We've got steel stockholders and fabricators asking for a big flame-cutting machine: a CNC gantry oxy-fuel cutting table with four torches, 3 m wide by 8 m long. They cut heavy mild steel plate, 8 to 150 mm thick. One day it's a single shaped blank, the next it's four parallel strips side by side, sometimes only 250 mm wide. We'd build about 20 a year, and I want the build cost at or under 60,000 euros each.

Cutting feeds run from 100 to 750 mm/min, with 200 mm/s for moving between jobs. Parts should repeat within 0.5 mm. Each torch mount has to carry 12 kg. The plate warps as it heats, so every torch must keep its own height, and nobody should have to light one by hand. Plates come in by crane but the parts come off by hand, so the plate's underside can't be higher than 700 mm above the floor. The floor is a normal concrete one that's never quite level. Expect slag, dust and people stepping on the machine.

It has to fit a bay 11 m by 6 m, wherever the gantry stands, and weigh under 6 tonnes without the plate. Customers give us one 230 V single-phase circuit at 20 A, oxygen at 7 bar and propane at 1 bar, all from the wall. I want an emergency stop within reach on both long sides, and it has to shut off the gas as well as the motion. How it's made and who supplies the parts is up to you.

# The design

**What the plate and the bay ask for**

A 150 mm plate weighs 0.15 × 7,850 = 1,180 kg/m². That load must not reach the guides. The moving bridge sees almost no cutting force, only its own weight, acceleration and heat. I estimate 1,060 kg for it, including 200 kg of cabinets. The electrical limit is 230 × 20 = 4,600 W, and it shapes the drives.

**Keeping the plate off the track**

One frame carrying both slats and rails would save legs, but every dropped plate and hot cut would then move the rails. So the table stands inside the track frame on its own legs.

The table has 81 loose S235 slats, 8 mm thick and 100 mm apart, with tips at 580 mm. They are laser-cut and lift out when burnt. A slat's share of the thickest plate, 3 m wide, is 3.0 × 0.1 × 1,180 × 9.81 = 3,470 N. Spread evenly, this gives 14 MPa where the slat overhangs its outer carrier by 365 mm, taken on the 64 mm of depth below the teeth, against a yield of 235 MPa. A crane setting the plate down on a few tips is still to be worked out, down to the legs.

Slats that ended at the limit of what all four torches can reach would suit strip cutting, but a 3 m plate under the master torch's full stroke would overhang them by some 630 mm. They therefore run on toward the console, over five carriers 650 mm apart. Small plates would drop into openings between the table's modules, so three equal modules of 27 slats stand end to end and keep the 100 mm pitch over the whole 8 m.

**A straight track on an uneven floor**

Each side of the 9.5 m frame is a stepped pair of hollow sections, 100 × 200 inside and 100 × 100 outside. The rail lies on the lower step. On top it would sit where people tread and slag lands.

Milling a welded frame this long needs a very large machine. Instead, ten steel pads are milled separately, bolted on, set to a wire and shimmed. One milled rib on each pad locates the rail on one flank and the rack on the other. Rail and rack lengths are 367 tooth pitches, 2,306 mm, and their joints fall in the middle of a pad.

Five posts a side stand on jacking screws. The console side carries the most when all four torch stations, about 180 kg, stand at that end: 680/2 + 180 × 3,485/3,980 + 200 × 4,485/3,980 = 723 kg, or 7.1 kN. As a point load on a simple 2,157 mm span, with the two tubes' stiffness merely added, it sags 0.35 mm. The torches' height control absorbs that.

**Driving both ends of the bridge**

One motor with a cross shaft is the cheaper idea. At 1,400 N on a 30 mm pinion radius, a solid 40 mm shaft 4 m long twists enough to lag 0.25 mm at the far pinion. That is half the permitted error. Each truck therefore gets its own 750 W servo, 30:1 planetary gearbox and module 2 pinion.

- **Force:** 2.4 N m × 30 / 0.03 m = 2,400 N, about 2,250 N after losses. The drives are limited to 1,400 N rated and 2,000 N peak. Accelerating the bridge at 1 m/s² takes 1,060 N from the pair.
- **Speed:** 3,000 rpm gives 314 mm/s at the rack, against 200 needed.
- **Backlash:** 5 arcmin in the gearbox is 0.04 mm at the pinion.
- **Guides:** even the whole 10.4 kN on one size 25 block is under half its 26.5 kN rating.

A spring pushes each pinion into mesh with 765 N. At peak force the teeth push back with 2,000 × tan 20° = 730 N, so the margin is thin: before release, the spring must be made stronger or the peak limit lower.

The trucks are welded from laser-cut plate. Their block seats and top faces are milled after welding, so distortion does not reach the guides.

**One cross drive for four torches**

A servo on each torch station would be flexible, but three more add 2,250 W to a machine that already needs 3,500 W. That exceeds the circuit, and it works against the cost aim. Only the master station is driven.

A stainless band, 50 × 0.2 mm, runs round a pulley at each end of the beam. The master is clamped to it, and the operator clamps any of the other three at the chosen spacing with a star knob. A rigid link bar would need resetting or replacing for each strip width. At 750 N the band carries 75 MPa, and bending round the 100 mm pulleys adds about 380 MPa: 455 MPa in all, under half the 965 MPa yield of full-hard 301. Its fatigue life has yet to be calculated.

Carriage plates are 190 mm wide with 20 mm buffers between them, so parked torches close up to 210 mm. Each of the three undriven stations has a limit switch that trips 15 mm before the buffer on its parking side, so when clamped they stay at least 225 mm apart. No switch watches the gap between the master and its neighbour, which can close to 210 mm. It needs a flag on the third station and a second switch on the master, for which the decks already have holes.

The beam is a 250 × 350 × 8 hollow section. The station rails are 230 mm apart and their pads span 260 mm. A 250 mm high tube has only 218 mm of flat face, so it cannot carry them.

**Lifting a torch that must not fall**

A ball screw would run back when power fails and need a brake on every station. A Tr16 × 4 screw has a lead angle of 5.2°, below its friction angle of about 8.8°, so it holds by itself while the friction, guessed at 0.15, stays above 0.09. A greased, shaken nut is to be tested without current; if it creeps, a Tr16 × 2 must replace it.

The bronze nut turns and the screw rises with two 20 mm hardened rods. The load is 12 kg plus about 7 kg of ram, or 190 N. The 0.8 N m gear motor gives about 430 N at 0.15 friction and 5% gear loss, and 420 rpm × 4 mm is 28 mm/s.

The lifter's base and head are milled aluminium, with the bush seats bored in one set-up. Their dowel holes are reamed through the carriage plate with the rods in place, so the ram runs free. Bellows cover the rods. A capacitive ring measures height, and a pilot burner lights each torch.

**Gas, power and the moving cabinets**

Cabinets on the floor would send every motor, encoder and signal lead through the long cable chain. With cabinets and console on the bridge, the chain carries three lines: mains, oxygen and propane. The price is the uneven load on the rails.

The emergency stops on the console and the parking side travel with the bridge. Alone, they would leave someone at the far end of the table without one. Ten more stand on the floor, five along each side, 1 m high and 120 mm clear of all that the bridge carries. Nobody beside the track is more than 975 mm along it from the nearest. Their two channels ride in the mains cord as screened pairs, so the chain needs no fourth line. The leads from stand to stand are laid in conduit on site.

Six regulators give high and low pressure for cutting oxygen, heating oxygen and propane. Each torch has three solenoids of its own, closed without current. Gas-tight grommets separate the gas cabinet from the electrics. Four smaller chains on the beam's rear duct serve the stations, and a stay on each ram holds the hoses so they do not pull on the torch.

**Made at twenty a year**

This volume does not repay castings or large press tools. Structure is sawn section and laser-cut plate, welded; covers are flat or folded sheet; station plates are routed aluminium; manifolds are drilled brass bar. On the welded structure, milling is kept to seats that locate something. Rails, racks, gearboxes, motors, torches, valves and switchgear are bought.

**Building and servicing it**

1. Level and anchor the side beams, then set pads, rails and racks, and bolt in the cross members.
2. Place the table modules.
3. Lower the trucks onto their blocks and fit the drives.
4. Bolt on the beam with twelve M12 screws. The 14.5 mm holes let it find the rail gauge.
5. Hang the stations, then thread, join and tension the band.
6. Add cabinets, chains, hoses and treads, anchor and wire the stop stands, then leak-test.

A side cover opens the parking-side truck; a sloping hatch opens the other, whose side the cabinets block.

**Check against the brief**

- **3 × 8 m, torch travel:** met, 3,020 × 8,446 mm between limit switches.
- **3 m plate support:** met. Slats lie under 3,005 mm of the master torch's travel and, without an opening, along 8,008 mm of the table. Their last tips stand about 100 mm inside the edges of a 3 m plate.
- **250 mm strips:** met, no pair of working torches needs more than 225 mm between them.
- **8 to 150 mm plate:** height met. Tips reach 585 to 835 mm, 105 mm clear of the thickest plate; the carriage plates' lower edges, at 780 mm, clear it by 50 mm. Cut quality is to be tested.
- **Plate height:** met, 580 mm against 700 mm.
- **Feeds and 200 mm/s travel:** met by calculation, 314 mm/s at the rack; 100 mm/min is 16 rpm at the motor.
- **0.5 mm repeatability:** to be tested, above all on stations drawn by the band.
- **12 kg a torch:** met, 190 N against about 430 N.
- **Height keeping and lighting:** provided on every torch; to be tested over hot plate.
- **Electrical supply:** to be tested. 3,500 W is 15 A at unity power factor, and the servo drives will draw somewhat more. 20 A allows a power factor down to 0.76, which such drives can miss at full load, so I must first work out their current at the set force limits.
- **Gas supply:** to be tested. I expect over 5 bar of oxygen at the torches with all four cutting. The propane's pressure drop is not calculated: one hose of 6.3 mm bore feeds all four from 1 bar, and may have to be larger.
- **Slag, dust, treading and uneven floor:** rail scrapers, bellows, steel treads and jacking screws are provided; to be tested.
- **Bay:** met, about 9.8 × 5.6 m with the bridge at its ends and the stop stands included.
- **Under 6 t:** estimated at 5,000 kg with a bed that is short and has openings, + 747 kg for the full bed + 63 kg for the stop stands = 5,810 kg. That leaves 190 kg; to be summed piece by piece from the model, then to be weighed.
- **Emergency stops:** met. Fixed stops stand at most 1,950 mm apart along both long sides, so one is never more than a step and an arm's length away. They and the two on the bridge all cut the drives and all gas valves.
- **60,000 euros:** not costed. The single cross drive, self-locking lifters and separately milled pads serve it; the full bed's steel and the ten stop stands work against it. A priced parts list must settle it.

The weak spots are the 3% left under the 6 t and the pinion spring's 5% margin: a sticking saddle would use the latter up.

design.py (build123d, millimetres) builds the pieces and their assembly, and ends with product, the parts list, where each made piece names the folder of its shop programs. Part 1 of 6:

FILE: design.py
"""Four-torch CNC oxy-fuel gantry cutter, 3 x 8 m. x runs across toward the console, y along the frame toward its front."""

import math
from collections import defaultdict
from functools import cache
from itertools import pairwise

from build123d import *


# Frame. A size named _IN is measured inward from the frame's outer face.
FRAME_L, FRAME_W, FRAME_Z, FRAME_H = 9500, 4100, 300, 200
TUBE_W, STEP_H, TUBE_WALL, ARM_WALL = 100, 100, 6, 4
END_PLATE_T, CROSS_CAP_T, ACCESS_D = 15, 3, 24
SIDE_L = FRAME_L / 2 - TUBE_W - END_PLATE_T  # two lengths butt-welded, as the saw takes 6 m
CORNER_BOLTS = [(50, 50), (150, 50), (150, 150)]  # inward, and up from the frame's underside
BUFFER_AT, X_BUFFER_L = (25, 157), 30
POST_W, POST_L, POST_IN = 120, 200, 68
POST_YS = [755 + 2157 * k for k in range(5)]
POST_CAP_L, POST_CAP_T = 220, 12
FOOT_W, FOOT_L, FOOT_T, FOOT_Z, PACKING_T = 240, 330, 15, 10, 5
ANCHOR_X, JACK_X, ANCHOR_Y, ANCHOR_HOLE = 90, 40, 138, 18.5  # the floor is drilled 18 through the feet, once the side beam is aligned
POST_H = FRAME_Z - POST_CAP_T - FOOT_Z - FOOT_T
TREAD_T, TREAD_L, TREAD_SCREW_IN = 3, SIDE_L / 2 - 2.5, 170
TREAD_SECTION = [(-115, -15), (-62, 0), (78, 0)]  # about the row of screws
TREAD_SCREWS = [-1000, 0, 1000]
REAR_TREAD_L, REAR_TREAD_SCREWS = FRAME_W / 2 - 2, [-750, 0, 750]
REAR_TREAD_SECTION = [(-50.5, -65), (-50.5, 0), (63, 0)]
LUG_L, LUG_W, LUG_H, LUG_PITCH = 26, 5, 1.5, 50  # chequer pattern, embossed as the shop stocks no rolled tread plate
TRAY_L, FEED_TRAY_L, TRAY_W, TRAY_H, TRAY_T = 2100, 2660, 145, 110, 2.5  # the long chain's guide trough, over the whole stroke
TRAY_X, TRAY_START, TRAY_GAP, FEED_Y = 2790, 140, 1, 4820  # outboard of the operator's lane
TRAY_ARM, TRAY_ARM_L, TRAY_ARM_Y, TRAY_ANCHOR_X, TRAY_PACKING_XS = (80, 40), 220, 800, 100, (-50, 127)
STAND_XS, STAND_YS = (-2440, 3010), (950, 2800, 4650, 6600, 8550)  # 120 clear of all that the bridge carries, and clear of the supply lines
STAND_W, STAND_WALL, STAND_H, STAND_T, STAND_FOOT, STAND_ANCHOR_Y, STAND_PACKING_Y = 50, 3, 900, 8, (120, 200), 43, 75
STOP_BOX_W, STOP_BOX_L, STOP_BOX_H, STOP_BOX_WALL, STOP_BOX_LUG, STOP_BOX_SCREW_Y = 70, 110, 60, 3, 4, 45

# Guides (width, height, waist, hole pitch, screw, hole, counterbore, its depth) and their blocks (height, gap, width, length, holes along, across, depth)
RAILS = {25: (23, 22, 16.6, 60, 6, 7, 11, 9), 20: (20, 17.5, 14.6, 60, 5, 6, 9.5, 8.5), 15: (15, 10, 12.6, 40, 3, 3.5, 6, 4.5)}
BLOCKS = {25: (40, 5.5, 48, 84, 35, 35, 8), 20: (30, 4.6, 44, 77.5, 36, 32, 6), 15: (16, 4, 32, 58.8, 25, 25, 4)}
RAIL_SCREW_PITCH = RAILS[25][3]
MODULE, PINION_TEETH, RACK_SIDE, RACK_HOLE_X, RACK_HOLE_PITCH = 2, 30, 20, 10.5, 190
PINION_R, TOOTH_PITCH = MODULE * PINION_TEETH / 2, MODULE * math.pi
X_RACK_TEETH, Y_RACK_TEETH = 367, 250
X_PAD_L, Y_RACK_L = X_RACK_TEETH * TOOTH_PITCH, Y_RACK_TEETH * TOOTH_PITCH
PAD_T, X_PAD_W, X_PAD_IN, RAIL_IN, RACK_IN = 10, 70, 48, 60, 14
TRACK_Z = FRAME_Z + STEP_H + PAD_T
X_RAIL_YS = [(k - 1.5) * X_PAD_L for k in range(4)]  # from the frame's middle
X_END_PAD_L, PAD_GAP, PAD_SCREW_PITCH, PAD_SINK = 1140, 1, 195, (11, 7)
X_PAD_YS, X_END_PAD_Y = [-X_PAD_L, 0, X_PAD_L], X_RAIL_YS[-1] + X_END_PAD_L / 2  # each joint of rail and rack lies in the middle of a pad
DATUM_H = 3  # the milled shoulder against which a rail or rack is set
CAM_L, CAM_T, CAM_HOLES = 60, 12, 15
X_CAM_W, X_CAM_T, X_CAM_IN, SINK_D = 12, 30, 40, 9  # stands between rack and rail, beyond the blocks, so that its switch runs 13 above both
X_CAM_L, X_CAM_Y = 50, 180  # stays clear of the blocks through 18 of the buffer's stroke
X_CAM_TOP = DATUM_H + X_CAM_T
SWITCH_GAP = {"X": 2.5, "Y": 2, "Z": 1}  # set by the thread, within the assured 3.2; Z's is what is left at the hard stop

# Table
TABLE_X, SLAT_TOP, SLAT_H, SLAT_T, SLAT_PITCH = 115, 580, 100, 8, 100
SLAT_L, SHORT_SLAT_L, SLAT_TOOTH, SLAT_TOOTH_H, SLAT_TIP = 3330, 3010, 80, 36, 4
CARRIER_TOP, CARRIER_H, CARRIER_W, CARRIER_LIP, CARRIER_T = 535, 215, 64, 52, 6
CARRIER_XS = [650 * (k - 2) for k in range(5)]
MODULES = [(middle, 27, (-1050, 0, 1050)) for middle in (2575, 5275, 7975)]  # middle, slats, cross beams
MODULE_GAP = 10  # they stand end to end, so that the slats keep their pitch
SHORT_SLATS = [range(1, 10), range(1, 25), range(14, 20)]  # the slots of each module that hold short slats
TABLE_BEAM_L, TABLE_BEAM_H, TABLE_BEAM_W, TABLE_BEAM_T = 2950, 100, 100, 8
LEG_W, LEG_WALL, LEG_XS, LEG_PAD = 80, 5, (-1200, -400, 400, 1200), (96, 96, 12)
LEG_H = CARRIER_TOP - CARRIER_H - TABLE_BEAM_H - LEG_PAD[2] - PACKING_T
GUSSET_W, GUSSET_H, GUSSET_TOE, GUSSET_T = 260, 135, 20, 8
WORK, WORK_AT = (1150, 1350, 130), (595, 6575)

# Bridge. Its y runs forward from the rear face; heights on a truck are above the rail's seat.
BRIDGE_Y = 5800
TRUCK_L, TRUCK_OUT, TRUCK_IN, TRUCK_T, TRUCK_FRAME_T = 700, -100, 150, 6, 10
TRUCK_LOW, TRUCK_NOTCH, TRUCK_H, TRUCK_TOP_T, TRUCK_TOP_L = -2, 102, 448, 12, 480
TRUCK_NOSE = [(TRUCK_L, 135), (645, 185), (TRUCK_TOP_L, TRUCK_H)]
FLAG_WAY = [(X_CAM_IN + s * (X_CAM_W / 2 + 3), z) for s, z in ((-1, 26), (-1, X_CAM_TOP + 3), (1, X_CAM_TOP + 3), (1, 26))]
TRACK_WAY = [(6, -10), (6, 26), *FLAG_WAY, (76, 26), (76, 4), (94, 4), (94, 68), (48, 68), (48, 86), (108, TRUCK_NOTCH), (160, TRUCK_NOTCH), (160, -10)]  # room for rack, rail and tread
SCRAPER_W, SCRAPER_GAP, SCRAPER_Z = 24, 0.3, 33  # the screw in the truck's end holds a scraper behind it
TRUCK_SCREWS = [(25, 20), (350, 20), (670, 20), (25, 220), (585, 220), (25, 420), (240, 420), (455, 420)]
TRUCK_WINDOW = [(50, 55), (620, 55), (620, 120), (440, 400), (50, 400)]
TRUCK_W = TRUCK_IN - TRUCK_OUT
TRUCK_BOLTS = [(x, y) for x in (-75, 75) for y in (70, 205)] + [(x, 440) for x in (-75, 75)]
PINION_GUARD_IN, PINION_GUARD_LOW, PINION_GUARD_TOP = 2, -8, 12  # closes the overhang from below
SOLE_T, SOLE_IN, X_BLOCK_Y, X_SWITCH_Y = 19, 94, 230, 322
BLOCK_SEAT, BLOCK_SEAT_SINK = (92, 104, 12), 1  # width, length, corner; open to the sole's inner edge
RIB_T, RIB_Y, RIB_TOE, RIB_KNEE = 8, 190, (-80, 80), (20, 180)  # toe and knee: inward, height
THICK_WASHER_T = 5
BEAM_L, BEAM_D, BEAM_H, BEAM_WALL, BEAM_Z, BEAM_FRONT = 4300, 250, 350, 8, 1060, 500
BEAM_CAP_T, BEAM_FOOT_T = 6, 15
BEAM_LOW, BEAM_TOP, BEAM_Y = BEAM_Z - BEAM_H / 2, BEAM_Z + BEAM_H / 2, BEAM_FRONT - BEAM_D / 2
DUCT_H, DUCT_D, DUCT_T, DUCT_LIP = 127, BEAM_FRONT - BEAM_D, 3, 40
TRUCK_X, LEAD_HOLE = (BEAM_L - TRUCK_W) / 2, (130, 90, 128)  # the way of the motor's leads, and of the key to the rear block's screws: width, length, y
HOSE_ENTRY, BUNDLE_WINDOW = (2112, 70), (44, 84, 12)
HATCH, HATCH_WINDOW, HATCH_SCREW = (214, 280), (170, 230), (97, 128)  # the cabinets cover the right truck's side
Y_RAIL_L, Y_RAIL_Z, Y_PAD_W, Y_PINION_Y = 3960, 115, 30, 380
BAND_W, BAND_T, PULLEY_D, PULLEY_H, PULLEY_RIM, PULLEY_OUT, PULLEY_Y = 50, 0.2, 100, 60, 4, 65, 469.5
CHEEK_L, CHEEK_W, CHEEK_T, CHEEK_GAP, GUARD_SCREW_XS = 130, 140, 10, 76, (22, 108)
JOURNAL_D, AXLE_PLAY, BAND_SLACK, TAKE_UP, TAKE_UP_SCREW_Y = 20, 1.5, 8, (8, 50), 18  # two draw screws at each axle pull the band to 750 N a run and set its track
FAR_STOP_AT = (-2090, 60)  # the parking side's emergency stop, on the duct
STOP_T, STOP_L, STOP_H, Y_BUFFER_Z, Y_BUFFER_L = 20, 62, 36, 65, 20
SHIELD_L, SHIELD_SCREWS, SPACER_L = 1870, [(x, y) for x in (-700, 700) for y in (-80, 80)], 30
END_COVER_SCREWS = [(40, 65), (400, 65)]
COVER_T, THIN_T = 2, 1.5

# Rack drive, about the pinion's axis and above the rack's seat; +x points at the rack
DECK_Z = BLOCKS[25][0]
DECK_TOP, SOLE_LOW = DECK_Z + SOLE_T, DECK_Z - BLOCK_SEAT_SINK
SADDLE_L, SADDLE_W, SADDLE_CUP, SADDLE_LOW, SADDLE_FLOOR, WING_T, WING_Y, WING_NOSE = 100, 168, 92, 30, 12, 9, 67, 58
MINI_RAIL_L, MINI_RAIL_X, MINI_BLOCK_X, MINI_RAIL_SINK = 150, 4, 36, 2  # four blocks, 2.1 kN each at peak force against 9.1 kN static; the rails lie in grooves, which take the thrust
MINI_RAIL_Z = DECK_TOP - MINI_RAIL_SINK
WING_Z = MINI_RAIL_Z + BLOCKS[15][0]
SADDLE_TOP, GEARBOX_Z = WING_Z + WING_T, SADDLE_LOW + SADDLE_FLOOR
GEARBOX_D, GEARBOX_L, GEARBOX_PILOT, GEARBOX_PCD, GEARBOX_RATIO = 80, 118, 60, 70, 30
SERVO_W, SERVO_L, SERVO_PILOT, SERVO_PCD = 80, 140, 70, 90  # 80 frame servo flange
WITHDRAW, ROD_Z, LUG_X = 6, 97, MINI_RAIL_X + MINI_BLOCK_X
SPRING_BLOCK, SPRING_BLOCK_TOP, SPRING_SCREW_Y, POST_FOOT_Y, POST_SCREW_YS = (16, 32), 109, 10.5, 47, (-40, 0, 40)
SPRING_POST_X = -SADDLE_L / 2 - WITHDRAW - SPRING_BLOCK[0] / 2
SPRING_D, SPRING_WIRE, SPRING_COILS, SPRING_FITTED, SPRING_FREE = 22, 4, 7, 52, 64  # 765 N, against 730 N that part the teeth at peak force

# Station, about the back of its carriage plate at the beam's middle height
STATION_W, PLATE_T, PLATE_LOW, PLATE_TOP, Y_BLOCK_X = 190, 15, -280, 630, 52
STATION_PITCH, STATION_Y = STATION_W + Y_BUFFER_L, BEAM_FRONT + PAD_T + BLOCKS[20][0]
PARK_X, Y_TRAVEL, OVERTRAVEL = -1870, 3050, 15  # 3020 between the switches, for a 3 m plate and its lead-in
STATION_XS = [PARK_X + k * STATION_PITCH for k in range(3)] + [850]
Y_MIN = PARK_X + 3 * STATION_PITCH
Y_MAX = Y_MIN + Y_TRAVEL
Y_RACK_X = (Y_MIN + Y_MAX) / 2
Y_SWITCH_Y, SLAVE_SWITCH = 468, (-60, 285)  # a slave's switch reads the flag of the station on its parking side
FLAG_T, FLAG_STEP, FLAG_SCREW_XS = 3, 75, (28, 52)
Y_CAMS = [(end + s * (CAM_L / 2 - OVERTRAVEL), y) for end, s, y in ((Y_MIN, -1, Y_SWITCH_Y), (Y_MAX, 1, Y_SWITCH_Y), (PARK_X + SLAVE_SWITCH[0], -1, SLAVE_SWITCH[1]))]
BOX_W, BOX_D, BOX_LOW, BOX_TOP, BOX_BACK_T, SHELF_T, HOOD_TOP = 176, 298, 210, 620, 3, 15, 880
DECK_LOW = BEAM_H / 2 + PAD_T + DECK_Z
BOX_SCREW_X, BOX_SCREW_YS = 55, (-270, -30)
BOX_SCREW_ZS = (DECK_LOW + SOLE_T / 2, BOX_TOP - SHELF_T / 2)
BRACKET_W, BRACKET_T, BRACKET_Z, BRACKET_SCREW, HOSE_X = 90, 3, 470, (25, -45), 68
ANVIL, CLAMP_X, CLAMP_SCREW_Z, CLAMP_PLAY = (36, 32, 90), 75, 36, 0.5  # the play lies on each side of the band
BAND_FACE = PULLEY_Y + PULLEY_D / 2 + BAND_T - STATION_Y
ARCH_Z, ARCH_LEG, ARCH_R, HOSE_WINDOW, HOSE_WINDOW_Z = 530, 210, 140, (80, 50, 12), 465
LEAD_WINDOW, LEAD_Z = (76, 22, 8), 272
VALVE_Y, VALVE_PITCH, VALVE_SCREW_X = -150, 36, 62

# Lifter
RAM_Y, LIFTER_Z, LIFTER_H, LIFTER_W, LIFTER_NOSE, LIFTER_BEVEL = 180, 40, 285, 127, 68, 32
LIFTER_BACK = PLATE_T - RAM_Y
STROKE, LOWERED = 250, [0, 0, 0, 120]
BASE_T, HEAD_T, LIFTER_SCREW_X, LIFTER_COVER_YS = 30, 30, 40, (-135, -25)
DOWEL_D, DOWEL_L, DOWEL_X = 6, 24, 22
ROD_D, ROD_X, BUSH_D, BUSH_L, END_THREAD = 20, 40, 28, 30, (8, 18)  # compact linear ball bushing 2030
BEARING_BORE, BEARING_D, BEARING_W, SHOULDER_D, HOUSING_LIP_D = 25, 47, 12, 31, 42  # 6005
SEAT_Z = BASE_T - 2 * BEARING_W
RETAINER_W, RETAINER_T, RETAINER_SCREW = 58, 3, 22
GEAR_MODULE, GEAR_TEETH, GEAR_W, GEAR_Z, GEAR_BACKLASH, HUB_D, HUB_L = 1.5, 36, 12, 39, 0.15, 22, 8
MOTOR_Y, MOTOR_PCD, MOTOR_BOSS, MOTOR_SHAFT = -GEAR_MODULE * GEAR_TEETH, 32, 25, 8
MOTOR_SHELF, SPACER_X = (100, 50, 5), 40
SCREW_D, SCREW_LEAD, SCREW_SOCKET, NUT_PCD, NUT_D, NUT_PILOT = 16, 4, 20, 38, 28, 4  # Tr16 x 4
COLLAR_D, COLLAR_H, BOSS_D, BOSS_H, CAP_T, SWITCH_Y = 104, 70, 54, 40, 12, 38
ROD_L = LIFTER_H + STROKE + 2 * BOSS_H
STAY_T, STAY_WINDOW = 3, (84, 24, 8)
BELLOWS_D, BELLOWS_BORE, BELLOWS_FOLDS = 122, 106, 16
AIR_HOLE_D, AIR_HOLE_Y = 10, -38  # the lower bellows breathes into the housing
TORCH_Y, TORCH_D, TIP_Z, ARM_T, ARM_W, SLIT = 180, 32, -265, 20, 50, 4  # 32 mm machine torch barrel
SENSOR_CLAMP_Z, SENSOR_CLAMP_T, SENSOR_X, SENSOR_D, IGNITER_D, PINCH_Y = 90, 15, 45, 16, 16, 27
LIFTER_BOARD, LIFTER_BOARD_Z, BOARD_T, BOARD_EDGE, STANDOFF_L = (100, 76), 182, 1.6, 5, 10
HEADER_PITCH = 3.5
LIFTER_PLUGS = {"valves": (-30, 1), "igniter": (-14, 1), "sensor": (14, 1), "Y switch": (30, 1),  # x on the board, upper or lower edge
                "up switch": (-34, -1), "down switch": (-19, -1), "motor": (8, -1), "encoder": (32, -1)}
CONTROL_PLUG = (0, 11)  # upright on the board's face

# Cable chains: height, width, link pitch
CHAIN, LONG_CHAIN, CHAIN_SCREW = (40, 90, 60), (50, 130, 70), (20, 25)
LANES = [185, 70, 70, 185]
CHAIN_CHEEK, CHAIN_BAR, END_LINK_L, END_LINK_SCREW, LINE_PITCH = 5, 3, 66, 46, 13
CHAIN_STARTS, CHAIN_R, CHAIN_LOOPS = [-150, -150, 0, 0], 155, {2: 300, 3: 1505}
LONG_CHAIN_Y, LONG_CHAIN_RUN, LONG_CHAIN_R, LONG_CHAIN_END = 4700, 1650, 125, 135
DUCT_WINDOW, STATION_WINDOW, MOUTH_WINDOW, GAS_WINDOW = (140, 90, 10), (26, 90, 10), (130, 90, 15), (80, 40, 15)
STAY_Y = PLATE_T + CHAIN[0] / 2 + 2 * ARCH_R - RAM_Y
FEED_HOSE_D, CUTTING_HOSE_D, HOSE_D, PILOT_HOSE_D = 20, 14, 11, 7  # ISO 3821 hoses of 12.5, 8, 6.3 and 3.2 bore
TORCH_HOSES, SHARE_HOSES = ((HOSE_D, d, HOSE_D) for d in (CUTTING_HOSE_D, FEED_HOSE_D))  # heating oxygen, cutting oxygen and propane: for one torch, for all four
MAINS_D, CONTROL_D, MOTOR_LEAD_D, ENCODER_D, STOP_LEAD_D, SIGNAL_D, WIRE_D = 16, 11, 9, 7, 6, 4, 2.5
TORCH_LEAD_X, EARTH_STUD = 32, 5

# Cabinets and console, about the inner rear corner of the platform's top
CASE_X, CASE_Z, CASE_W, CASE_T, FLANGE = 2170, 456, 650, 2, 25
OUTRIGGER_T, PLATFORM_T, HANGER_T, OUTRIGGER_ARM, OUTRIGGER_YS = 12, 8, 4, (60, 40), (80, 600)
CABINET_D, CABINET_H = 370, 924
CABINET_BOLTS = [(x, y) for x in (50, 600) for y in (150, 280)]
PANEL_SCREWS = [(x, z) for x in (15, CASE_W - 15) for z in (50, CABINET_H / 2)]
PANEL_STUDS = [(x, CABINET_H - z) for x, z in PANEL_SCREWS[::2]]  # the panel hangs on them while its screws are out
ISOLATOR_AT, ISOLATOR_HOLES, ISOLATOR_DEPTH = (485, 808), 24, 75
GEAR_PLATE, GEAR_PLATE_SCREWS = (560, 820, 3), (260, 390)
SERVO_DRIVE_ATS, SUPPLY_AT, FILTER_AT = [(x, 290) for x in (-190, -100, -10)], (200, 130), (75, 290)
VALVE_BOARD_ATS, DIN_ATS, SUPPLY = [(x, 100) for x in (-170, 10)], [(-20, y) for y in (-240, -110)], (127, 295, 41)
VALVE_BOARD, VALVE_PLUGS, DIN_L = (150, 80), {"supply": (-55, -1), "commands": (8, -1), "outputs": (8, 1)}, 400
VENT, VENT_AT, VENT_LID, FAN_SCREW = (240, 250, 125), (310, 175), (330, 300), 52.5
BOND_HOLE = (-20, 88)  # in both of the vent's walls, as they are one piece
FAN_D, FAN_T, FAN_Z, GRILLE_SLOT, GRILLE_PITCH = 116, 25, 160, 7, 10  # a 120 mm fan blows filtered air in, low on the side away from the torches
GAS_Y, GAS_D, GAS_H = 380, 320, 1064
GAS_BOLTS = [(x, y) for x in (50, 600) for y in (50, 280)]
GAS_LID, GAS_LID_SCREW = (280, 900), (125, 400)
GAS_HOOD_Y, GAS_HOOD_D, GAS_HOOD_H, GAS_HOOD_W = 60, 220, 170, 620
GAS_HOOD_SCREWS = [(x, y) for x in (60, GAS_HOOD_W - 60) for y in (GAS_HOOD_Y - 15, GAS_HOOD_Y + GAS_HOOD_D + 15)]
REGULATOR_XS, REGULATOR_Z = [45, 145, 310, 400, 490, 580], 105  # high and low of cutting oxygen, heating oxygen and propane
REGULATOR_HOSES = [FEED_HOSE_D] * 2 + [HOSE_D] * 4
MANIFOLD, PORT_PITCH, PORT_THREAD, GALLERY_Z = (130, 30, 50), 27, 1.337, 26
G14, G38 = 13.16, 16.66  # oxygen ports are G3/8, propane ports G1/4 left-hand (EN 560), gauge ports G1/4
PORT_XS = [(k - 1.5) * PORT_PITCH for k in range(4)]
MANIFOLD_SCREWS = [(-45, 8), (45, 8)]
SUPPLY_STACK, SHARE_STACK = (330, 400), (330, 800)
CONSOLE_W, CONSOLE_Z, CONSOLE_BACK_T, KEY_PANEL_T = 510, 10, 8, 1
CONSOLE_SECTION = [(CONSOLE_BACK_T, 0), (420, 0), (420, 455), (240, 615), (50, 885), (CONSOLE_BACK_T, 885)]
VISOR = [(240, 615), (330, 640), (310, 985), (0, 985)]
CONSOLE_BOLTS = [(x, z) for x in (30, CONSOLE_W - 30) for z in (100, 800)]
BUTTON_PITCH, BUTTON_HOLE, SCREEN, SCREEN_SCREW = (62, 66), 22.3, (320, 230), (172, 122)  # 22 mm panel devices

S235, SHEET, GALVANISED, ALU, C45, BRASS = "mild steel S235", "steel DC01", "galvanised steel DX51D", "aluminium 6061-T6", "steel C45", "brass C360"
RED, CREAM, DARK, GREY, SCALE, BLACK_ALU = "#b92b3d paint", "#c9bda4 paint", "#2c2f32 paint", "#77797a paint", "#4a4744 steel", "#2a2b2d anodised aluminium"
CLEAR = {3: 3.4, 4: 4.5, 5: 5.5, 6: 6.6, 8: 9, 12: 13.5, 16: 18}
CLINCH = {4: 5.4, 5: 6.4}  # holes for self-clinching nuts
PITCH = {3: 0.5, 4: 0.7, 5: 0.8, 6: 1, 8: 1.25, 12: 1.75, 16: 2}
X, Y, Z = Vector(1, 0, 0), Vector(0, 1, 0), Vector(0, 0, 1)
ORIGIN = [(0, 0, 0)]
PIECES = {}


def made(name, material, finish, **more):
    """Lists a piece that the shop makes."""
    PIECES[name] = {"folder": name.lower().replace(" ", "_"), "material": material, "finish": finish, **more}
    return cache


def bought(name, sold_as, material, finish, grams, **more):
    """Lists a piece that is bought."""
    PIECES[name] = {"bought": sold_as, "material": material, "finish": finish, "grams": grams, **more}
    return cache


def both(v):
    return (-v, v)


def grid(xs, ys, zs):
    xs, ys, zs = (v if isinstance(v, (list, tuple)) else [v] for v in (xs, ys, zs))
    return [(x, y, z) for x in xs for y in ys for z in zs]


def row(length, pitch, end=20):
    """Evenly spaced places about the middle of a length."""
    count = int((length - 2 * end) // pitch) + 1
    return [(k - (count - 1) / 2) * pitch for k in range(count)]


def ring(d, z, count=4, start=45):
    return [tuple((X * d / 2).rotate(Axis.Z, start + 360 * k / count) + Z * z) for k in range(count)]


def threads(points, d, length, way, male=False, pitch=None):
    return [{"male": male, "d": d, "pitch": pitch or PITCH[d], "from": list(p), "to": list(Vector(p) + way * length)} for p in points]


def rounds(points, d, length, way=Z, mode=Mode.ADD):
    with Locations(*[Plane(p, z_dir=way) for p in points]):
        Cylinder(d / 2, length, align=(Align.CENTER, Align.CENTER, Align.MIN), mode=mode)


def holes(points, d, depth, way=Z):
    rounds(points, d, depth, way, Mode.SUBTRACT)


def blind_threads(points, m, depth, way):
    holes(points, m, depth, way)
    holes(points, round(m - PITCH[m], 1), depth + 3 * PITCH[m], way)


def block(xs, ys, zs, mode=Mode.ADD):
    with Locations((min(xs), min(ys), min(zs))):
        Box(*(abs(b - a) for a, b in (xs, ys, zs)), align=Align.MIN, mode=mode)


def prism(sketch, axis, start, end, mode=Mode.ADD):
    """Extrudes a sketch in (y, z), (x, z) or (x, y) along the remaining axis."""
    plane = Plane.YZ if axis is X else Plane.XZ if axis is Y else Plane.XY
    extrude(Pos(axis * start) * (plane * sketch), amount=end - start, dir=axis, mode=mode)


def cut(sketch, axis, start, end):
    prism(sketch, axis, start, end, Mode.SUBTRACT)


def outline(points, r=0):
    turn = sum(a[0] * b[1] - a[1] * b[0] for a, b in pairwise([*points, points[0]]))
    with BuildSketch() as sketch:
        Polygon(*(points if turn > 0 else points[::-1]), align=None)
        if r:
            fillet(sketch.vertices(), r)
    return sketch.sketch


def panes(w, h, r=0, at=((0, 0),)):
    with BuildSketch() as sketch:
        with Locations(*at):
            RectangleRounded(w, h, r) if r else Rectangle(w, h)
    return sketch.sketch


def hollow(w, h, wall):
    """A cold-formed hollow section, EN 10219."""
    with BuildSketch() as sketch:
        RectangleRounded(w, h, 2 * wall)
        RectangleRounded(w - 2 * wall, h - 2 * wall, wall, mode=Mode.SUBTRACT)
    return sketch.sketch


def hexagon(across):
    with BuildSketch() as sketch:
        RegularPolygon(across / 2, 6, major_radius=False)
    return sketch.sketch


def folded(points, t, r=None):
    """The section of a sheet that is folded along the points, with its metal to their left and inside radius r."""
    near = [Vector(p) for p in points]
    ways = [(b - a).normalized() for a, b in pairwise(near)]
    lefts = [Z.cross(w) for w in ways]
    far = [p + (a + b) * (t / (1 + a.dot(b))) for p, a, b in zip(near, [lefts[0], *lefts], [*lefts, lefts[-1]])]
    with BuildSketch() as sketch:
        Polygon(*near, *far[::-1], align=None)
        for k, (a, b) in enumerate(pairwise(ways), 1):
            inside, outside = (far[k], near[k]) if a.cross(b).Z > 0 else (near[k], far[k])
            fillet(sketch.vertices().sort_by_distance(inside)[0], r or t)
            fillet(sketch.vertices().sort_by_distance(outside)[0], (r or t) + t)
    return sketch.sketch


def turned(points, mode=Mode.ADD):
    """Revolves a profile in (radius, z)."""
    revolve(Plane.XZ * outline(points), Axis.Z, mode=mode)


def gear(module, teeth, backlash):
    """Involute teeth of 20 degrees, the first on +x."""
    pitch, pressure = module * teeth / 2, math.radians(20)
    base, root, tip = pitch * math.cos(pressure), pitch - 1.25 * module, pitch + module

    def flank(r, k, side):
        roll = math.acos(min(base / r, 1))
        half = (math.pi * module / 2 - backlash) / (2 * pitch) + math.tan(pressure) - pressure - math.tan(roll) + roll
        return (X * r).rotate(Axis.Z, 360 * k / teeth + side * math.degrees(half))

    with BuildSketch() as sketch:
        with BuildLine():
            for k in range(teeth):
                ThreePointArc(flank(root, k, -1), flank(pitch, k, -1), flank(tip, k, -1))
                RadiusArc(flank(tip, k, -1), flank(tip, k, 1), -tip)
                ThreePointArc(flank(tip, k, 1), flank(pitch, k, 1), flank(root, k, 1))
                Line(flank(root, k, 1), flank(root, k + 1, -1))
        make_face()
    return sketch.sketch


# ---- Frame


@made("Side tube", S235, CREAM)
def make_side_tube():
    with BuildPart() as tube:
        prism(hollow(TUBE_W, FRAME_H, TUBE_WALL), Y, *both(SIDE_L / 2))
        holes(grid(TREAD_SCREW_IN - 1.5 * TUBE_W, [m + y for m in both(SIDE_L / 4) for y in TREAD_SCREWS], FRAME_H / 2), 6, TUBE_WALL, -Z)
    return tube.part


PAD_SCREWS, END_PAD_SCREWS = (row(length, PAD_SCREW_PITCH, 50) for length in (X_PAD_L, X_END_PAD_L))
TRACK_PAD_SCREWS = [m + y for m in X_PAD_YS for y in PAD_SCREWS] + [m + y for m in both(X_END_PAD_Y) for y in END_PAD_SCREWS]


@made("Rail tube", S235, CREAM)
def make_rail_tube():
    with BuildPart() as tube:
        prism(hollow(TUBE_W, STEP_H, TUBE_WALL), Y, *both(SIDE_L / 2))
        holes(grid(X_CAM_IN - TUBE_W / 2, [y + SIDE_L / 2 for y in TRACK_PAD_SCREWS if y < 0], STEP_H / 2), 6, TUBE_WALL, -Z)
    return tube.part


@made("Mirrored rail tube", S235, CREAM)
def make_mirrored_rail_tube():
    with BuildPart() as tube:
        mirror(make_rail_tube(), Plane.XZ)
    return tube.part


@made("Side end plate", S235, CREAM)
def make_side_end_plate():
    with BuildPart() as plate:
        prism(panes(2 * TUBE_W, FRAME_H, 3, [(TUBE_W, FRAME_H / 2)]), Y, *both(END_PLATE_T / 2))
        holes([(x, -END_PLATE_T / 2, z) for x, z in CORNER_BOLTS], 12, END_PLATE_T, Y)
        holes([(BUFFER_AT[0], -END_PLATE_T / 2, BUFFER_AT[1])], 8, END_PLATE_T, Y)
    return plate.part


TRACK_SCREWS, TRACK_RACK_SCREWS = row(X_PAD_L, RAIL_SCREW_PITCH), row(X_PAD_L, RACK_HOLE_PITCH)
RACK_BACK = RACK_SIDE - MODULE
TRACK_DATUM = (RACK_IN + RACK_BACK - X_PAD_IN, RAIL_IN - RAILS[25][0] / 2 - X_PAD_IN)  # one rib, with the rack on one flank and the rail on the other
RAIL_DATUM, RACK_DATUM = (-Y_PAD_W / 2, -RAILS[20][0] / 2), (RACK_BACK - RACK_HOLE_X, Y_PAD_W / 2)


def pad(width, length, datum, rows):
    """A flat bar along y with a shoulder between the two x of datum, and tapped rows of (x, thread, places)."""
    with BuildPart() as bar:
        prism(panes(width, length), Z, -PAD_T, 0)
        block(datum, both(length / 2), (0, DATUM_H))
        for x, m, ys in rows:
            holes(grid(x, [y for y in ys if abs(y) < length / 2], 0), m, PAD_T, -Z)
    return bar.part


def track_pad(length, middle, screws):
    rail_ys, rack_ys = ([m + y - middle for m in X_RAIL_YS for y in ys] for ys in (TRACK_SCREWS, TRACK_RACK_SCREWS))
    with BuildPart() as bar:
        add(pad(X_PAD_W, length - PAD_GAP, TRACK_DATUM, [(RAIL_IN - X_PAD_IN, 6, rail_ys), (RACK_IN + RACK_HOLE_X - X_PAD_IN, 6, rack_ys)]))
        with Locations(*grid(X_CAM_IN - X_PAD_IN, screws, DATUM_H)):
            CounterBoreHole(CLEAR[6] / 2, PAD_SINK[0] / 2, PAD_SINK[1], PAD_T + DATUM_H)
    return bar.part


@made("Track pad", S235, "#26241f steel")
def make_track_pad():
    return track_pad(X_PAD_L, 0, PAD_SCREWS)


@made("Track end pad", S235, "#26241f steel")
def make_track_end_pad():
    with BuildPart() as bar:
        add(track_pad(X_END_PAD_L, X_END_PAD_Y, END_PAD_SCREWS))
        holes(grid(X_CAM_IN - X_PAD_IN, [m + y for m in both(FRAME_L / 2 - X_CAM_Y - X_END_PAD_Y) for y in both(CAM_HOLES)], DATUM_H), 4, PAD_T + DATUM_H, -Z)
    return bar.part


@made("Post", S235, CREAM)
def make_post():
    with BuildPart() as post:
        prism(hollow(POST_W, POST_L, TUBE_WALL), Z, 0, POST_H)
    return post.part


@made("Post cap", S235, CREAM)
def make_post_cap():
    with BuildPart() as cap:
        prism(panes(2 * TUBE_W, POST_CAP_L, 6), Z, -POST_CAP_T, 0)
    return cap.part


FOOT_EARTH = (-ANCHOR_X, 0, FOOT_T)


@made("Post foot", S235, CREAM, threads=threads(grid(both(JACK_X), both(ANCHOR_Y), 0), 16, FOOT_T, Z))
def make_post_foot():
    with BuildPart() as foot:
        prism(panes(FOOT_W, FOOT_L, 8), Z, 0, FOOT_T)
        holes(grid(both(ANCHOR_X), both(ANCHOR_Y), 0) + ORIGIN, ANCHOR_HOLE, FOOT_T)  # the middle one vents the post
        holes([FOOT_EARTH], 5, FOOT_T, -Z)
        holes(grid(both(JACK_X), both(ANCHOR_Y), 0), 16, FOOT_T)
    return foot.part


@made("Packing strip", S235, SCALE)
def make_packing_strip():
    with BuildPart() as strip:
        prism(panes(3 * JACK_X, JACK_X, 3), Z, 0, PACKING_T)
    return strip.part


@made("Cross member", S235, CREAM)
def make_cross_member():
    bolts = [(s * (FRAME_W / 2 - x), z - FRAME_H / 2) for s in both(1) for x, z in CORNER_BOLTS]
    with BuildPart() as member:
        prism(hollow(TUBE_W, FRAME_H, TUBE_WALL), X, *both(FRAME_W / 2 - CROSS_CAP_T))
        holes([(x, -TUBE_W / 2, z) for x, z in bolts], ACCESS_D, TUBE_WALL, Y)
        holes([(x, TUBE_W / 2, z) for x, z in bolts], CLEAR[12], TUBE_WALL, -Y)
    return member.part


@made("Rear cross member", S235, CREAM)
def make_rear_cross_member():
    with BuildPart() as member:
        add(make_cross_member())
        holes(grid([m + x for m in both(FRAME_W / 4) for x in REAR_TREAD_SCREWS], 0, FRAME_H / 2), 6, TUBE_WALL, -Z)
    return member.part


@made("Cross member cap", S235, CREAM)
def make_cross_member_cap():
    with BuildPart() as cap:
        prism(panes(TUBE_W, FRAME_H, 2 * TUBE_WALL), X, 0, CROSS_CAP_T)
    return cap.part


def chequer(spots):
    """Embosses lugs, turned left and right in turn, into a tread whose underside lies on z = 0."""
    places = [Pos(x, y) * Rot(0, 0, 45 if k % 2 else -45) for x, y, k in spots]
    with BuildPart(mode=Mode.PRIVATE) as lug:
        loft([panes(LUG_L + 2 * LUG_H, LUG_W + 2 * LUG_H), Pos(0, 0, LUG_H) * panes(LUG_L, LUG_W)], ruled=True)
    add([Pos(0, 0, TREAD_T) * p * lug.part for p in places])
    add([p * lug.part for p in places], mode=Mode.SUBTRACT)


TREAD_LUGS = [(x, y, i + j) for i, x in enumerate((-32, 10, 52)) for j, y in enumerate(row(TREAD_L, LUG_PITCH))]
REAR_TREAD_LUGS = [(x, y, i + j) for i, x in enumerate((-13, 33)) for j, y in enumerate(row(REAR_TREAD_L, LUG_PITCH, 30))]


def tread(section, length, screws, lugs):
    with BuildPart() as plate:
        prism(folded(section, TREAD_T), Y, *both(length / 2))
        holes(grid(0, screws, 0), 7.5, TREAD_T)
        chequer(lugs)
    return plate.part


@made("Side tread", GALVANISED, "#9d978d steel")
def make_side_tread():
    return tread(TREAD_SECTION, TREAD_L, TREAD_SCREWS, TREAD_LUGS)


@made("Rear tread", GALVANISED, "#9d978d steel")
def make_rear_tread():
    return tread(REAR_TREAD_SECTION, REAR_TREAD_L, REAR_TREAD_SCREWS, REAR_TREAD_LUGS)


@made("Limit flag", S235, "blackened steel")
def make_limit_flag():
    with BuildPart() as flag:
        prism(panes(X_CAM_W, X_CAM_L), Z, 0, X_CAM_T)
        with Locations(*grid(0, both(CAM_HOLES), X_CAM_T)):
            CounterSinkHole(CLEAR[4] / 2, SINK_D / 2, counter_sink_angle=90)
    return flag.part


@made("Tray arm", S235, DARK)
def make_tray_arm():
    with BuildPart() as arm:
        prism(hollow(*TRAY_ARM, ARM_WALL), X, -TRAY_W / 2, TRAY_ARM_L - TRAY_W / 2)
        holes([(TRAY_ANCHOR_X, 0, TRAY_ARM[1] / 2)], 10, TRAY_ARM[1], -Z)
    return arm.part


TRAY_Z, FEED_TRAY_Y = PACKING_T + TRAY_ARM[1], TRAY_START + TRAY_L + FEED_TRAY_L / 2
TRAY_YS = [TRAY_START + TRAY_L / 2, FEED_TRAY_Y, *(TRAY_START + FEED_TRAY_L + k * TRAY_L for k in (1.5, 2.5))]
LONG_CHAIN_Z = TRAY_Z + TRAY_T + LONG_CHAIN[0] / 2
TRAY_CHAIN_SCREWS = grid(both(CHAIN_SCREW[1]), LONG_CHAIN_Y - CHAIN_SCREW[0] - FEED_TRAY_Y, 0)
TRAY_WINDOW_AT = (FEED_Y - FEED_TRAY_Y, 35)


def trough(length):
    with BuildPart() as tray:
        prism(folded([(-TRAY_W / 2, TRAY_H), (-TRAY_W / 2, 0), (TRAY_W / 2, 0), (TRAY_W / 2, TRAY_H)], TRAY_T, 3), Y, *both((length - TRAY_GAP) / 2))
    return tray.part


@made("Chain tray", S235, DARK)
def make_chain_tray():
    return trough(TRAY_L)


@made("Feed tray", S235, DARK)
def make_feed_tray():
    with BuildPart() as tray:
        add(trough(FEED_TRAY_L))
        holes(TRAY_CHAIN_SCREWS, CLINCH[5], TRAY_T)
        cut(panes(*GAS_WINDOW, [TRAY_WINDOW_AT]), X, TRAY_W / 2 - TRAY_T, TRAY_W / 2)
    return tray.part


@made("Glide shelf", S235, DARK)
def make_glide_shelf():
    """Level with the chain's lower run: in front of the fixed end, the upper run glides on it."""
    x, h = LONG_CHAIN[1] / 2, LONG_CHAIN[0]
    with BuildPart() as shelf:
        prism(folded([(x, 0), (x, h), (-x, h), (-x, 0)], TRAY_T, 3), Y, *both((TRAY_L - TRAY_GAP) / 2))
    return shelf.part


@made("Stand post", S235, DARK)
def make_stand_post():
    with BuildPart() as post:
        prism(hollow(STAND_W, STAND_W, STAND_WALL), Z, 0, STAND_H)
        holes([(0, -STAND_W / 2, 80)], 20, STAND_W, Y)  # the conduit comes in on one side and goes on from the other
    return post.part


@made("Stand foot", S235, DARK)
def make_stand_foot():
    with BuildPart() as foot:
        prism(panes(*STAND_FOOT, 6), Z, 0, STAND_T)
        holes(grid(0, both(STAND_ANCHOR_Y), 0), 10, STAND_T)
    return foot.part


@made("Stand cap", S235, DARK)
def make_stand_cap():
    with BuildPart() as cap:
        prism(panes(STOP_BOX_W, STOP_BOX_L, 6), Z, 0, STAND_T)
        holes(ORIGIN, 20, STAND_T)
        holes(grid(0, both(STOP_BOX_SCREW_Y), 0), 5, STAND_T)
    return cap.part


# ---- Table


def slat(length):
    tips = row(length, SLAT_TOOTH, SLAT_TOOTH)
    root = SLAT_H - SLAT_TOOTH_H
    teeth = [p for x in tips for p in ((x - SLAT_TOOTH / 2, root), (x - SLAT_TIP / 2, SLAT_H), (x + SLAT_TIP / 2, SLAT_H))] + [(tips[-1] + SLAT_TOOTH / 2, root)]
    with BuildPart() as strip:
        prism(outline([(-length / 2, 0), (-length / 2, root), *teeth, (length / 2, root), (length / 2, 0)]), Y, *both(SLAT_T / 2))
    return strip.part


@made("Slat", S235, SCALE)
def make_slat():
    return slat(SLAT_L)


@made("Short slat", S235, SCALE)
def make_short_slat():
    return slat(SHORT_SLAT_L)


def slots(count):
    return [(k - (count - 1) / 2) * SLAT_PITCH for k in range(count)]


def carrier(count, beams):
    length, back = count * SLAT_PITCH - MODULE_GAP, -CARRIER_T / 2
    with BuildPart() as plate:
        prism(folded([(back + CARRIER_W, CARRIER_H - CARRIER_LIP), (back + CARRIER_W, CARRIER_H), (back, CARRIER_H), (back, 0)], CARRIER_T, 8), Y, *both(length / 2))
        cut(panes(SLAT_T + 1, 2 * (CARRIER_TOP - SLAT_TOP + SLAT_H), 0, [(y, CARRIER_H) for y in slots(count)]), X, back, back + CARRIER_W)
        cut(panes(GUSSET_T + 0.4, GUSSET_H, 0, [(y, 0) for y in beams]), X, back, -back)  # halved into the gussets
    return plate.part


@made("Slat carrier", S235, SCALE)
def make_slat_carrier():
    return carrier(*MODULES[0][1:])


@made("Carrier gusset", S235, SCALE)
def make_carrier_gusset():
    half = [(GUSSET_W / 2, 0), (GUSSET_W / 2, GUSSET_TOE), (GUSSET_TOE, GUSSET_H)]
    with BuildPart() as gusset:
        prism(outline(half + [(-x, z) for x, z in half[::-1]]), Y, *both(GUSSET_T / 2))
        block(both(CARRIER_T / 2 + 0.2), both(GUSSET_T), (GUSSET_H / 2, GUSSET_H), Mode.SUBTRACT)
    return gusset.part


@made("Table beam", S235, SCALE)
def make_table_beam():
    with BuildPart() as beam:
        block(both(TABLE_BEAM_L / 2), both(TABLE_BEAM_H / 2), (0, TABLE_BEAM_W))
        block(both(TABLE_BEAM_L / 2), both(TABLE_BEAM_H / 2 - TABLE_BEAM_T), (TABLE_BEAM_T, TABLE_BEAM_W), Mode.SUBTRACT)
    return beam.part


@made("Table leg", S235, SCALE)
def make_table_leg():
    with BuildPart() as leg:
        prism(hollow(LEG_W, LEG_W, LEG_WALL), Z, 0, LEG_H)
    return leg.part


@made("Table foot", S235, SCALE)
def make_table_foot():
    with BuildPart() as foot:
        prism(panes(*LEG_PAD[:2], 6), Z, 0, LEG_PAD[2])
        holes(ORIGIN, CLEAR[16], LEG_PAD[2])  # vents the leg
    return foot.part


@bought("Steel plate", "hot-rolled plate 1150 x 1350 x 130, the work", S235, "#5d4c42 steel", 1584000, prop=True)
def make_steel_plate():
    with BuildPart() as plate:
        prism(panes(*WORK[:2]), Z, 0, WORK[2])
    return plate.part


# ---- Trucks

PINION_IN = RACK_IN - PINION_R
TRUCK_INSIDE = (TRUCK_OUT + TRUCK_FRAME_T, TRUCK_IN - TRUCK_T)
MINI_RAIL_SCREWS = row(MINI_RAIL_L, RAILS[15][3], 15)
GROOVE_PLAY = 0.2  # each rail is set against its groove's outer wall, so that the two take the thrust both ways
MINI_RAIL_GROOVES = [panes(MINI_RAIL_L + 20, RAILS[15][0] + GROOVE_PLAY, 6, [(MINI_RAIL_X, y)]) for y in both(WING_Y - GROOVE_PLAY / 2)]


def block_screws(size, x, y, z):
    """The four screws of a block that runs along x."""
    along, across = BLOCKS[size][4:6]
    return grid([x + v for v in both(along / 2)], [y + v for v in both(across / 2)], z)


def drive_seat():
    """The window and the tapped holes that take a rack drive."""
    cut(panes(SADDLE_L + WITHDRAW + 6, SADDLE_CUP + 12, 9, [(1 - WITHDRAW / 2, 0)]), Z, SOLE_LOW, DECK_TOP)
    for groove in MINI_RAIL_GROOVES:
        cut(groove, Z, MINI_RAIL_Z, DECK_TOP)
    blind_threads(grid([MINI_RAIL_X + x for x in MINI_RAIL_SCREWS], both(WING_Y), MINI_RAIL_Z), 3, 8, -Z)
    blind_threads(grid(SPRING_POST_X, POST_SCREW_YS, DECK_TOP), 5, 12, -Z)


def truck_side(low):
    return outline([(0, low), (TRUCK_L, low), *TRUCK_NOSE, (0, TRUCK_H)])


SOLE_SCREWS = [p for y in both(X_BLOCK_Y) for p in block_screws(25, RAIL_IN - PINION_IN, y, DECK_TOP)]
X_SWITCHES = grid(X_CAM_IN - PINION_IN, both(X_SWITCH_Y), DECK_TOP)
BLOCK_SEATS = [(RAIL_IN - PINION_IN, y) for y in both(X_BLOCK_Y)]


@made("Truck sole", S235, RED, threads=threads(X_SWITCHES, 12, DECK_TOP - SOLE_LOW, -Z, pitch=1))
def make_truck_sole():
    with BuildPart() as sole:
        block((TRUCK_INSIDE[0] - PINION_IN, SOLE_IN - PINION_IN), both(TRUCK_L / 2 - TRUCK_T), (SOLE_LOW, DECK_TOP))
        cut(panes(*BLOCK_SEAT, BLOCK_SEATS), Z, SOLE_LOW, DECK_Z)
        drive_seat()
        holes(SOLE_SCREWS, CLEAR[6], SOLE_T, -Z)
        holes(X_SWITCHES, 12, DECK_TOP - SOLE_LOW, -Z)  # M12 x 1
    return sole.part


@made("Truck back", S235, RED)
def make_truck_back():
    with BuildPart() as plate:
        block(TRUCK_INSIDE, both(TRUCK_T / 2), (TRUCK_LOW, TRUCK_H))
        cut(outline(TRACK_WAY), Y, *both(TRUCK_T))
        holes([(RAIL_IN, -TRUCK_T / 2, SCRAPER_Z)], CLEAR[5], TRUCK_T, Y)
    return plate.part


@made("Left truck nose", S235, RED)
def make_left_truck_nose():
    with BuildPart() as nose:
        prism(folded([(y - TRUCK_L, z) for y, z in [(TRUCK_L, TRUCK_LOW), *TRUCK_NOSE]], TRUCK_T, 8), X, *TRUCK_INSIDE)
        cut(outline(TRACK_WAY), Y, -TRUCK_T, 0)
        holes([(RAIL_IN, 0, SCRAPER_Z)], CLEAR[5], TRUCK_T, -Y)
    return nose.part


@made("Rail scraper", S235, "blackened steel")
def make_rail_scraper():
    """Pushes slag off the rail ahead of the blocks; its top lies against the sole, so one screw holds it."""
    with BuildPart() as scraper:
        block(both(SCRAPER_W / 2), both(TRUCK_T / 2), (RAILS[25][1] + SCRAPER_GAP, SOLE_LOW))
        holes([(0, -TRUCK_T / 2, SCRAPER_Z)], 5, TRUCK_T, Y)
    return scraper.part


def slope(a, b):
    """The outer face of a sheet that rises from a to b, seen from the front."""
    return Plane((a + b) / 2, x_dir=-X, z_dir=(b - a).cross(X))


HATCH_PLANE = slope(*(Vector(-sum(TRUCK_INSIDE) / 2, y - TRUCK_L, z) for y, z in TRUCK_NOSE[1:]))


@made("Right truck nose", S235, RED)
def make_right_truck_nose():
    with BuildPart() as nose:
        mirror(make_left_truck_nose(), Plane.YZ)
        extrude(HATCH_PLANE * panes(*HATCH_WINDOW, 15), amount=-TRUCK_T, mode=Mode.SUBTRACT)
        holes([HATCH_PLANE.from_local_coords(p) for p in grid(*map(both, HATCH_SCREW), 0)], 5, TRUCK_T, -HATCH_PLANE.z_dir)
    return nose.part


@made("Truck hatch", SHEET, RED)
def make_truck_hatch():
    with BuildPart() as hatch:
        prism(panes(*HATCH, 6), Z, 0, COVER_T)
        holes(grid(*map(both, HATCH_SCREW), 0), CLEAR[5], COVER_T)
    return hatch.part


@made("Truck wall", S235, RED)
def make_truck_wall():
    with BuildPart() as wall:
        prism(truck_side(TRUCK_NOTCH), X, *both(TRUCK_T / 2))
    return wall.part


@made("Truck rib", S235, RED)
def make_truck_rib():
    """Ties the sole to the wall beside a block, so that the block's seat stays level under the bridge's weight."""
    wall = TRUCK_INSIDE[1]
    with BuildPart() as rib:
        prism(outline([(RIB_TOE[0], DECK_TOP), (wall, DECK_TOP), (wall, RIB_KNEE[1]), RIB_KNEE, RIB_TOE]), Y, *both(RIB_T / 2))
        cut(outline(TRACK_WAY), Y, *both(RIB_T))
    return rib.part


@made("Pinion guard", SHEET, RED)
def make_pinion_guard():
    x = TRUCK_INSIDE[0]
    with BuildPart() as guard:
        prism(folded([(x, PINION_GUARD_TOP), (x, PINION_GUARD_LOW), (PINION_GUARD_IN, PINION_GUARD_LOW)], COVER_T), Y, *both(TRUCK_L / 2 - TRUCK_T))
    return guard.part


def truck_panel(t, hole):
    with BuildPart() as panel:
        prism(truck_side(TRUCK_LOW), X, *both(t / 2))
        holes([(-t / 2, y, z) for y, z in TRUCK_SCREWS], hole, t, X)
    return panel.part


@made("Truck frame", S235, RED)
def make_truck_frame():
    with BuildPart() as frame:
        add(truck_panel(TRUCK_FRAME_T, 8))
        cut(outline(TRUCK_WINDOW, 15), X, *both(TRUCK_FRAME_T))
    return frame.part


@made("Truck cover", SHEET, GREY)
def make_truck_cover():
    return truck_panel(COVER_T, CLEAR[8])


def truck_flange(t, hole):
    with BuildPart() as plate:
        block(both(TRUCK_W / 2), (0, TRUCK_TOP_L), (0, t))
        holes([(x, y, 0) for x, y in TRUCK_BOLTS], hole, t)
        cut(panes(*LEAD_HOLE[:2], 15, [(0, LEAD_HOLE[2])]), Z, 0, t)
    return plate.part


@made("Truck top", S235, RED)
def make_truck_top():
    return truck_flange(TRUCK_TOP_T, 14.5)  # coarse holes let the beam find the rail gauge


# ---- Beam

BEAM_TUBE_L = BEAM_L - 2 * BEAM_CAP_T
SHIELD_XS = both(SHIELD_L / 2 + 2)
BEAM_EARTH = (BEAM_L / 2 - 50, DUCT_D + 50 - BEAM_Y, BEAM_H / 2)
Y_CAM_SCREWS = [(m + x, y) for m, y in Y_CAMS for x in both(CAM_HOLES)]


@made("Beam", S235, RED)
def make_beam():
    with BuildPart() as beam:
        prism(hollow(BEAM_D, BEAM_H, BEAM_WALL), X, *both(BEAM_TUBE_L / 2))
        holes([(m + x, y, -BEAM_H / 2) for m in SHIELD_XS for x, y in SHIELD_SCREWS], 5, BEAM_WALL)
        holes([(x, y - BEAM_Y, BEAM_H / 2) for x, y in Y_CAM_SCREWS], 6, BEAM_WALL, -Z)
        holes([BEAM_EARTH], 5, BEAM_WALL, -Z)
    return beam.part


@made("Beam foot", S235, RED)
def make_beam_foot():
    return truck_flange(BEAM_FOOT_T, 12)

@made("Beam cap", S235, RED)
def make_beam_cap():
    with BuildPart() as cap:
        prism(outline([(0, 0), (BEAM_FRONT, 0), (BEAM_FRONT, BEAM_H), (DUCT_D, BEAM_H), (DUCT_D, DUCT_H), (0, DUCT_H)], 6), X, *both(BEAM_CAP_T / 2))
        cut(panes(*MOUTH_WINDOW, [(DUCT_D / 2 + 15, DUCT_H / 2)]), X, *both(BEAM_CAP_T))
        cut(panes(16, BAND_W + 14, 4, [(PULLEY_Y - PULLEY_D / 2, BEAM_H / 2)]), X, *both(BEAM_CAP_T))  # the band returns inside the beam
        holes([(-BEAM_CAP_T / 2, y, z) for y, z in END_COVER_SCREWS], 5, BEAM_CAP_T, X)
    return cap.part


@made("Duct end cover", SHEET, GREY)
def make_duct_end_cover():
    low = -BEAM_FOOT_T - TRUCK_TOP_T + 1
    with BuildPart() as cover:
        prism(outline([(0, low), (TRUCK_TOP_L, low), (BEAM_FRONT, 0), (BEAM_FRONT, DUCT_H - 6), (0, DUCT_H - 6)], 2), X, -COVER_T, 0)
        holes([(0, y, z) for y, z in END_COVER_SCREWS], CLEAR[5], COVER_T, -X)
    return cover.part


def chain_way(k):
    return -1 if k < 2 else 1


def duct_screws(k):
    return grid(CHAIN_STARTS[k] + chain_way(k) * CHAIN_SCREW[0], [LANES[k] + y for y in both(CHAIN_SCREW[1])], DUCT_H)


@made("Cable duct", S235, RED)
def make_cable_duct():
    with BuildPart() as duct:
        prism(folded([(DUCT_D, DUCT_H), (0, DUCT_H), (0, 0), (DUCT_LIP, 0)], DUCT_T, 6), X, *both(BEAM_TUBE_L / 2))
        cut(panes(*DUCT_WINDOW, [(CHAIN_STARTS[0] / 2, y) for y in LANES[:2]]), Z, DUCT_H - DUCT_T, DUCT_H)
        cut(panes(*BUNDLE_WINDOW, [HOSE_ENTRY]), Z, DUCT_H - DUCT_T, DUCT_H)
        holes([p for k in range(4) for p in duct_screws(k)], CLINCH[5], DUCT_T, -Z)
        holes([(*FAR_STOP_AT, DUCT_H)], BUTTON_HOLE, DUCT_T, -Z)
    return duct.part


@made("Duct floor", S235, RED)
def make_duct_floor():
    with BuildPart() as floor:
        prism(folded([(DUCT_LIP - 20, DUCT_T), (DUCT_D, DUCT_T), (DUCT_D, 40)], DUCT_T), X, *both(BEAM_L / 2 - TRUCK_W))
    return floor.part


@made("Cross rail pad", S235, RED)
def make_cross_rail_pad():
    return pad(Y_PAD_W, Y_RAIL_L / 2, RAIL_DATUM, [(0, 5, row(Y_RAIL_L / 2, RAIL_SCREW_PITCH))])


@made("Cross rack pad", S235, RED)
def make_cross_rack_pad():
    return pad(Y_PAD_W, Y_RACK_L, RACK_DATUM, [(0, 6, row(Y_RACK_L, RACK_HOLE_PITCH))])


@made("Cross limit flag", S235, "blackened steel")
def make_cross_limit_flag():
    with BuildPart() as flag:
        prism(panes(CAM_L, 2 * CAM_T, 3, [(0, 0)]), Z, 0, CAM_T)
        holes(grid(both(CAM_HOLES), 0, 0), CLEAR[6], CAM_T)
        holes(grid(both(CAM_HOLES), 0, CAM_T), 11, 7, -Z)
    return flag.part


@made("Station stop", S235, RED)
def make_station_stop():
    with BuildPart() as stop:
        block(both(STOP_T / 2), (0, STOP_L), both(STOP_H / 2))
        holes([(-STOP_T / 2, STATION_Y + PLATE_T / 2 - BEAM_FRONT, 0)], 6, STOP_T, X)
    return stop.part


@made("Pulley cheek", S235, RED)
def make_pulley_cheek():
    with BuildPart() as cheek:
        block((0, CHEEK_L), both(CHEEK_W / 2), both(CHEEK_T / 2))
        fillet(cheek.edges().filter_by(Axis.Z).group_by(Axis.X)[-1], 10)
        cut(panes(2 * (CHEEK_L - PULLEY_OUT + BAND_SLACK) + JOURNAL_D, JOURNAL_D + 0.3, JOURNAL_D / 2 - 1, [(CHEEK_L, 0)]), Z, *both(CHEEK_T))  # guides the axle
        cut(panes(2 * TAKE_UP[0], TAKE_UP[1] + 1, 0, [(CHEEK_L, 0)]), Z, *both(CHEEK_T))
        blind_threads(grid(CHEEK_L - TAKE_UP[0], both(TAKE_UP_SCREW_Y), 0), 4, 10, -X)
        for s in both(1):
            blind_threads(grid(GUARD_SCREW_XS, s * CHEEK_W / 2, 0), 5, 10, Y * -s)
    return cheek.part


GUARD_SCREW_ZS = both((CHEEK_GAP + CHEEK_T) / 2)
AXLE_END = CHEEK_GAP / 2 + CHEEK_T + 2
TAKE_UP_SCREWS = grid(GUARD_SCREW_ZS, both(TAKE_UP_SCREW_Y), 0)


@made("Draw bar", S235, "blackened steel")
def make_draw_bar():
    with BuildPart() as bar:
        prism(panes(2 * AXLE_END, TAKE_UP[1]), Z, -TAKE_UP[0], 0)
        holes(grid(GUARD_SCREW_ZS, 0, 0), CLEAR[5], TAKE_UP[0], -Z)
        with Locations(*TAKE_UP_SCREWS):
            CounterSinkHole(CLEAR[4] / 2, SINK_D / 2, counter_sink_angle=90)
    return bar.part


@made("Pulley guard", SHEET, GREY)
def make_pulley_guard():
    y, x = CHEEK_W / 2, CHEEK_L + 1
    with BuildPart() as guard:
        prism(folded([(8, y), (x, y), (x, -y), (8, -y)], COVER_T), Z, *both(AXLE_END + 2))
        holes(grid(GUARD_SCREW_XS, -CHEEK_W, GUARD_SCREW_ZS), 6.5, 2 * CHEEK_W, Y)
        holes(grid(x, 0, GUARD_SCREW_ZS), 11, COVER_T, X)  # the draw screws are set from outside
    return guard.part


SHAFT_GROOVE, BORE_GROOVE = (23.9, 1.3), (49.5, 1.85)  # DIN 471 25, DIN 472 47
LEAD_IN = 0.5
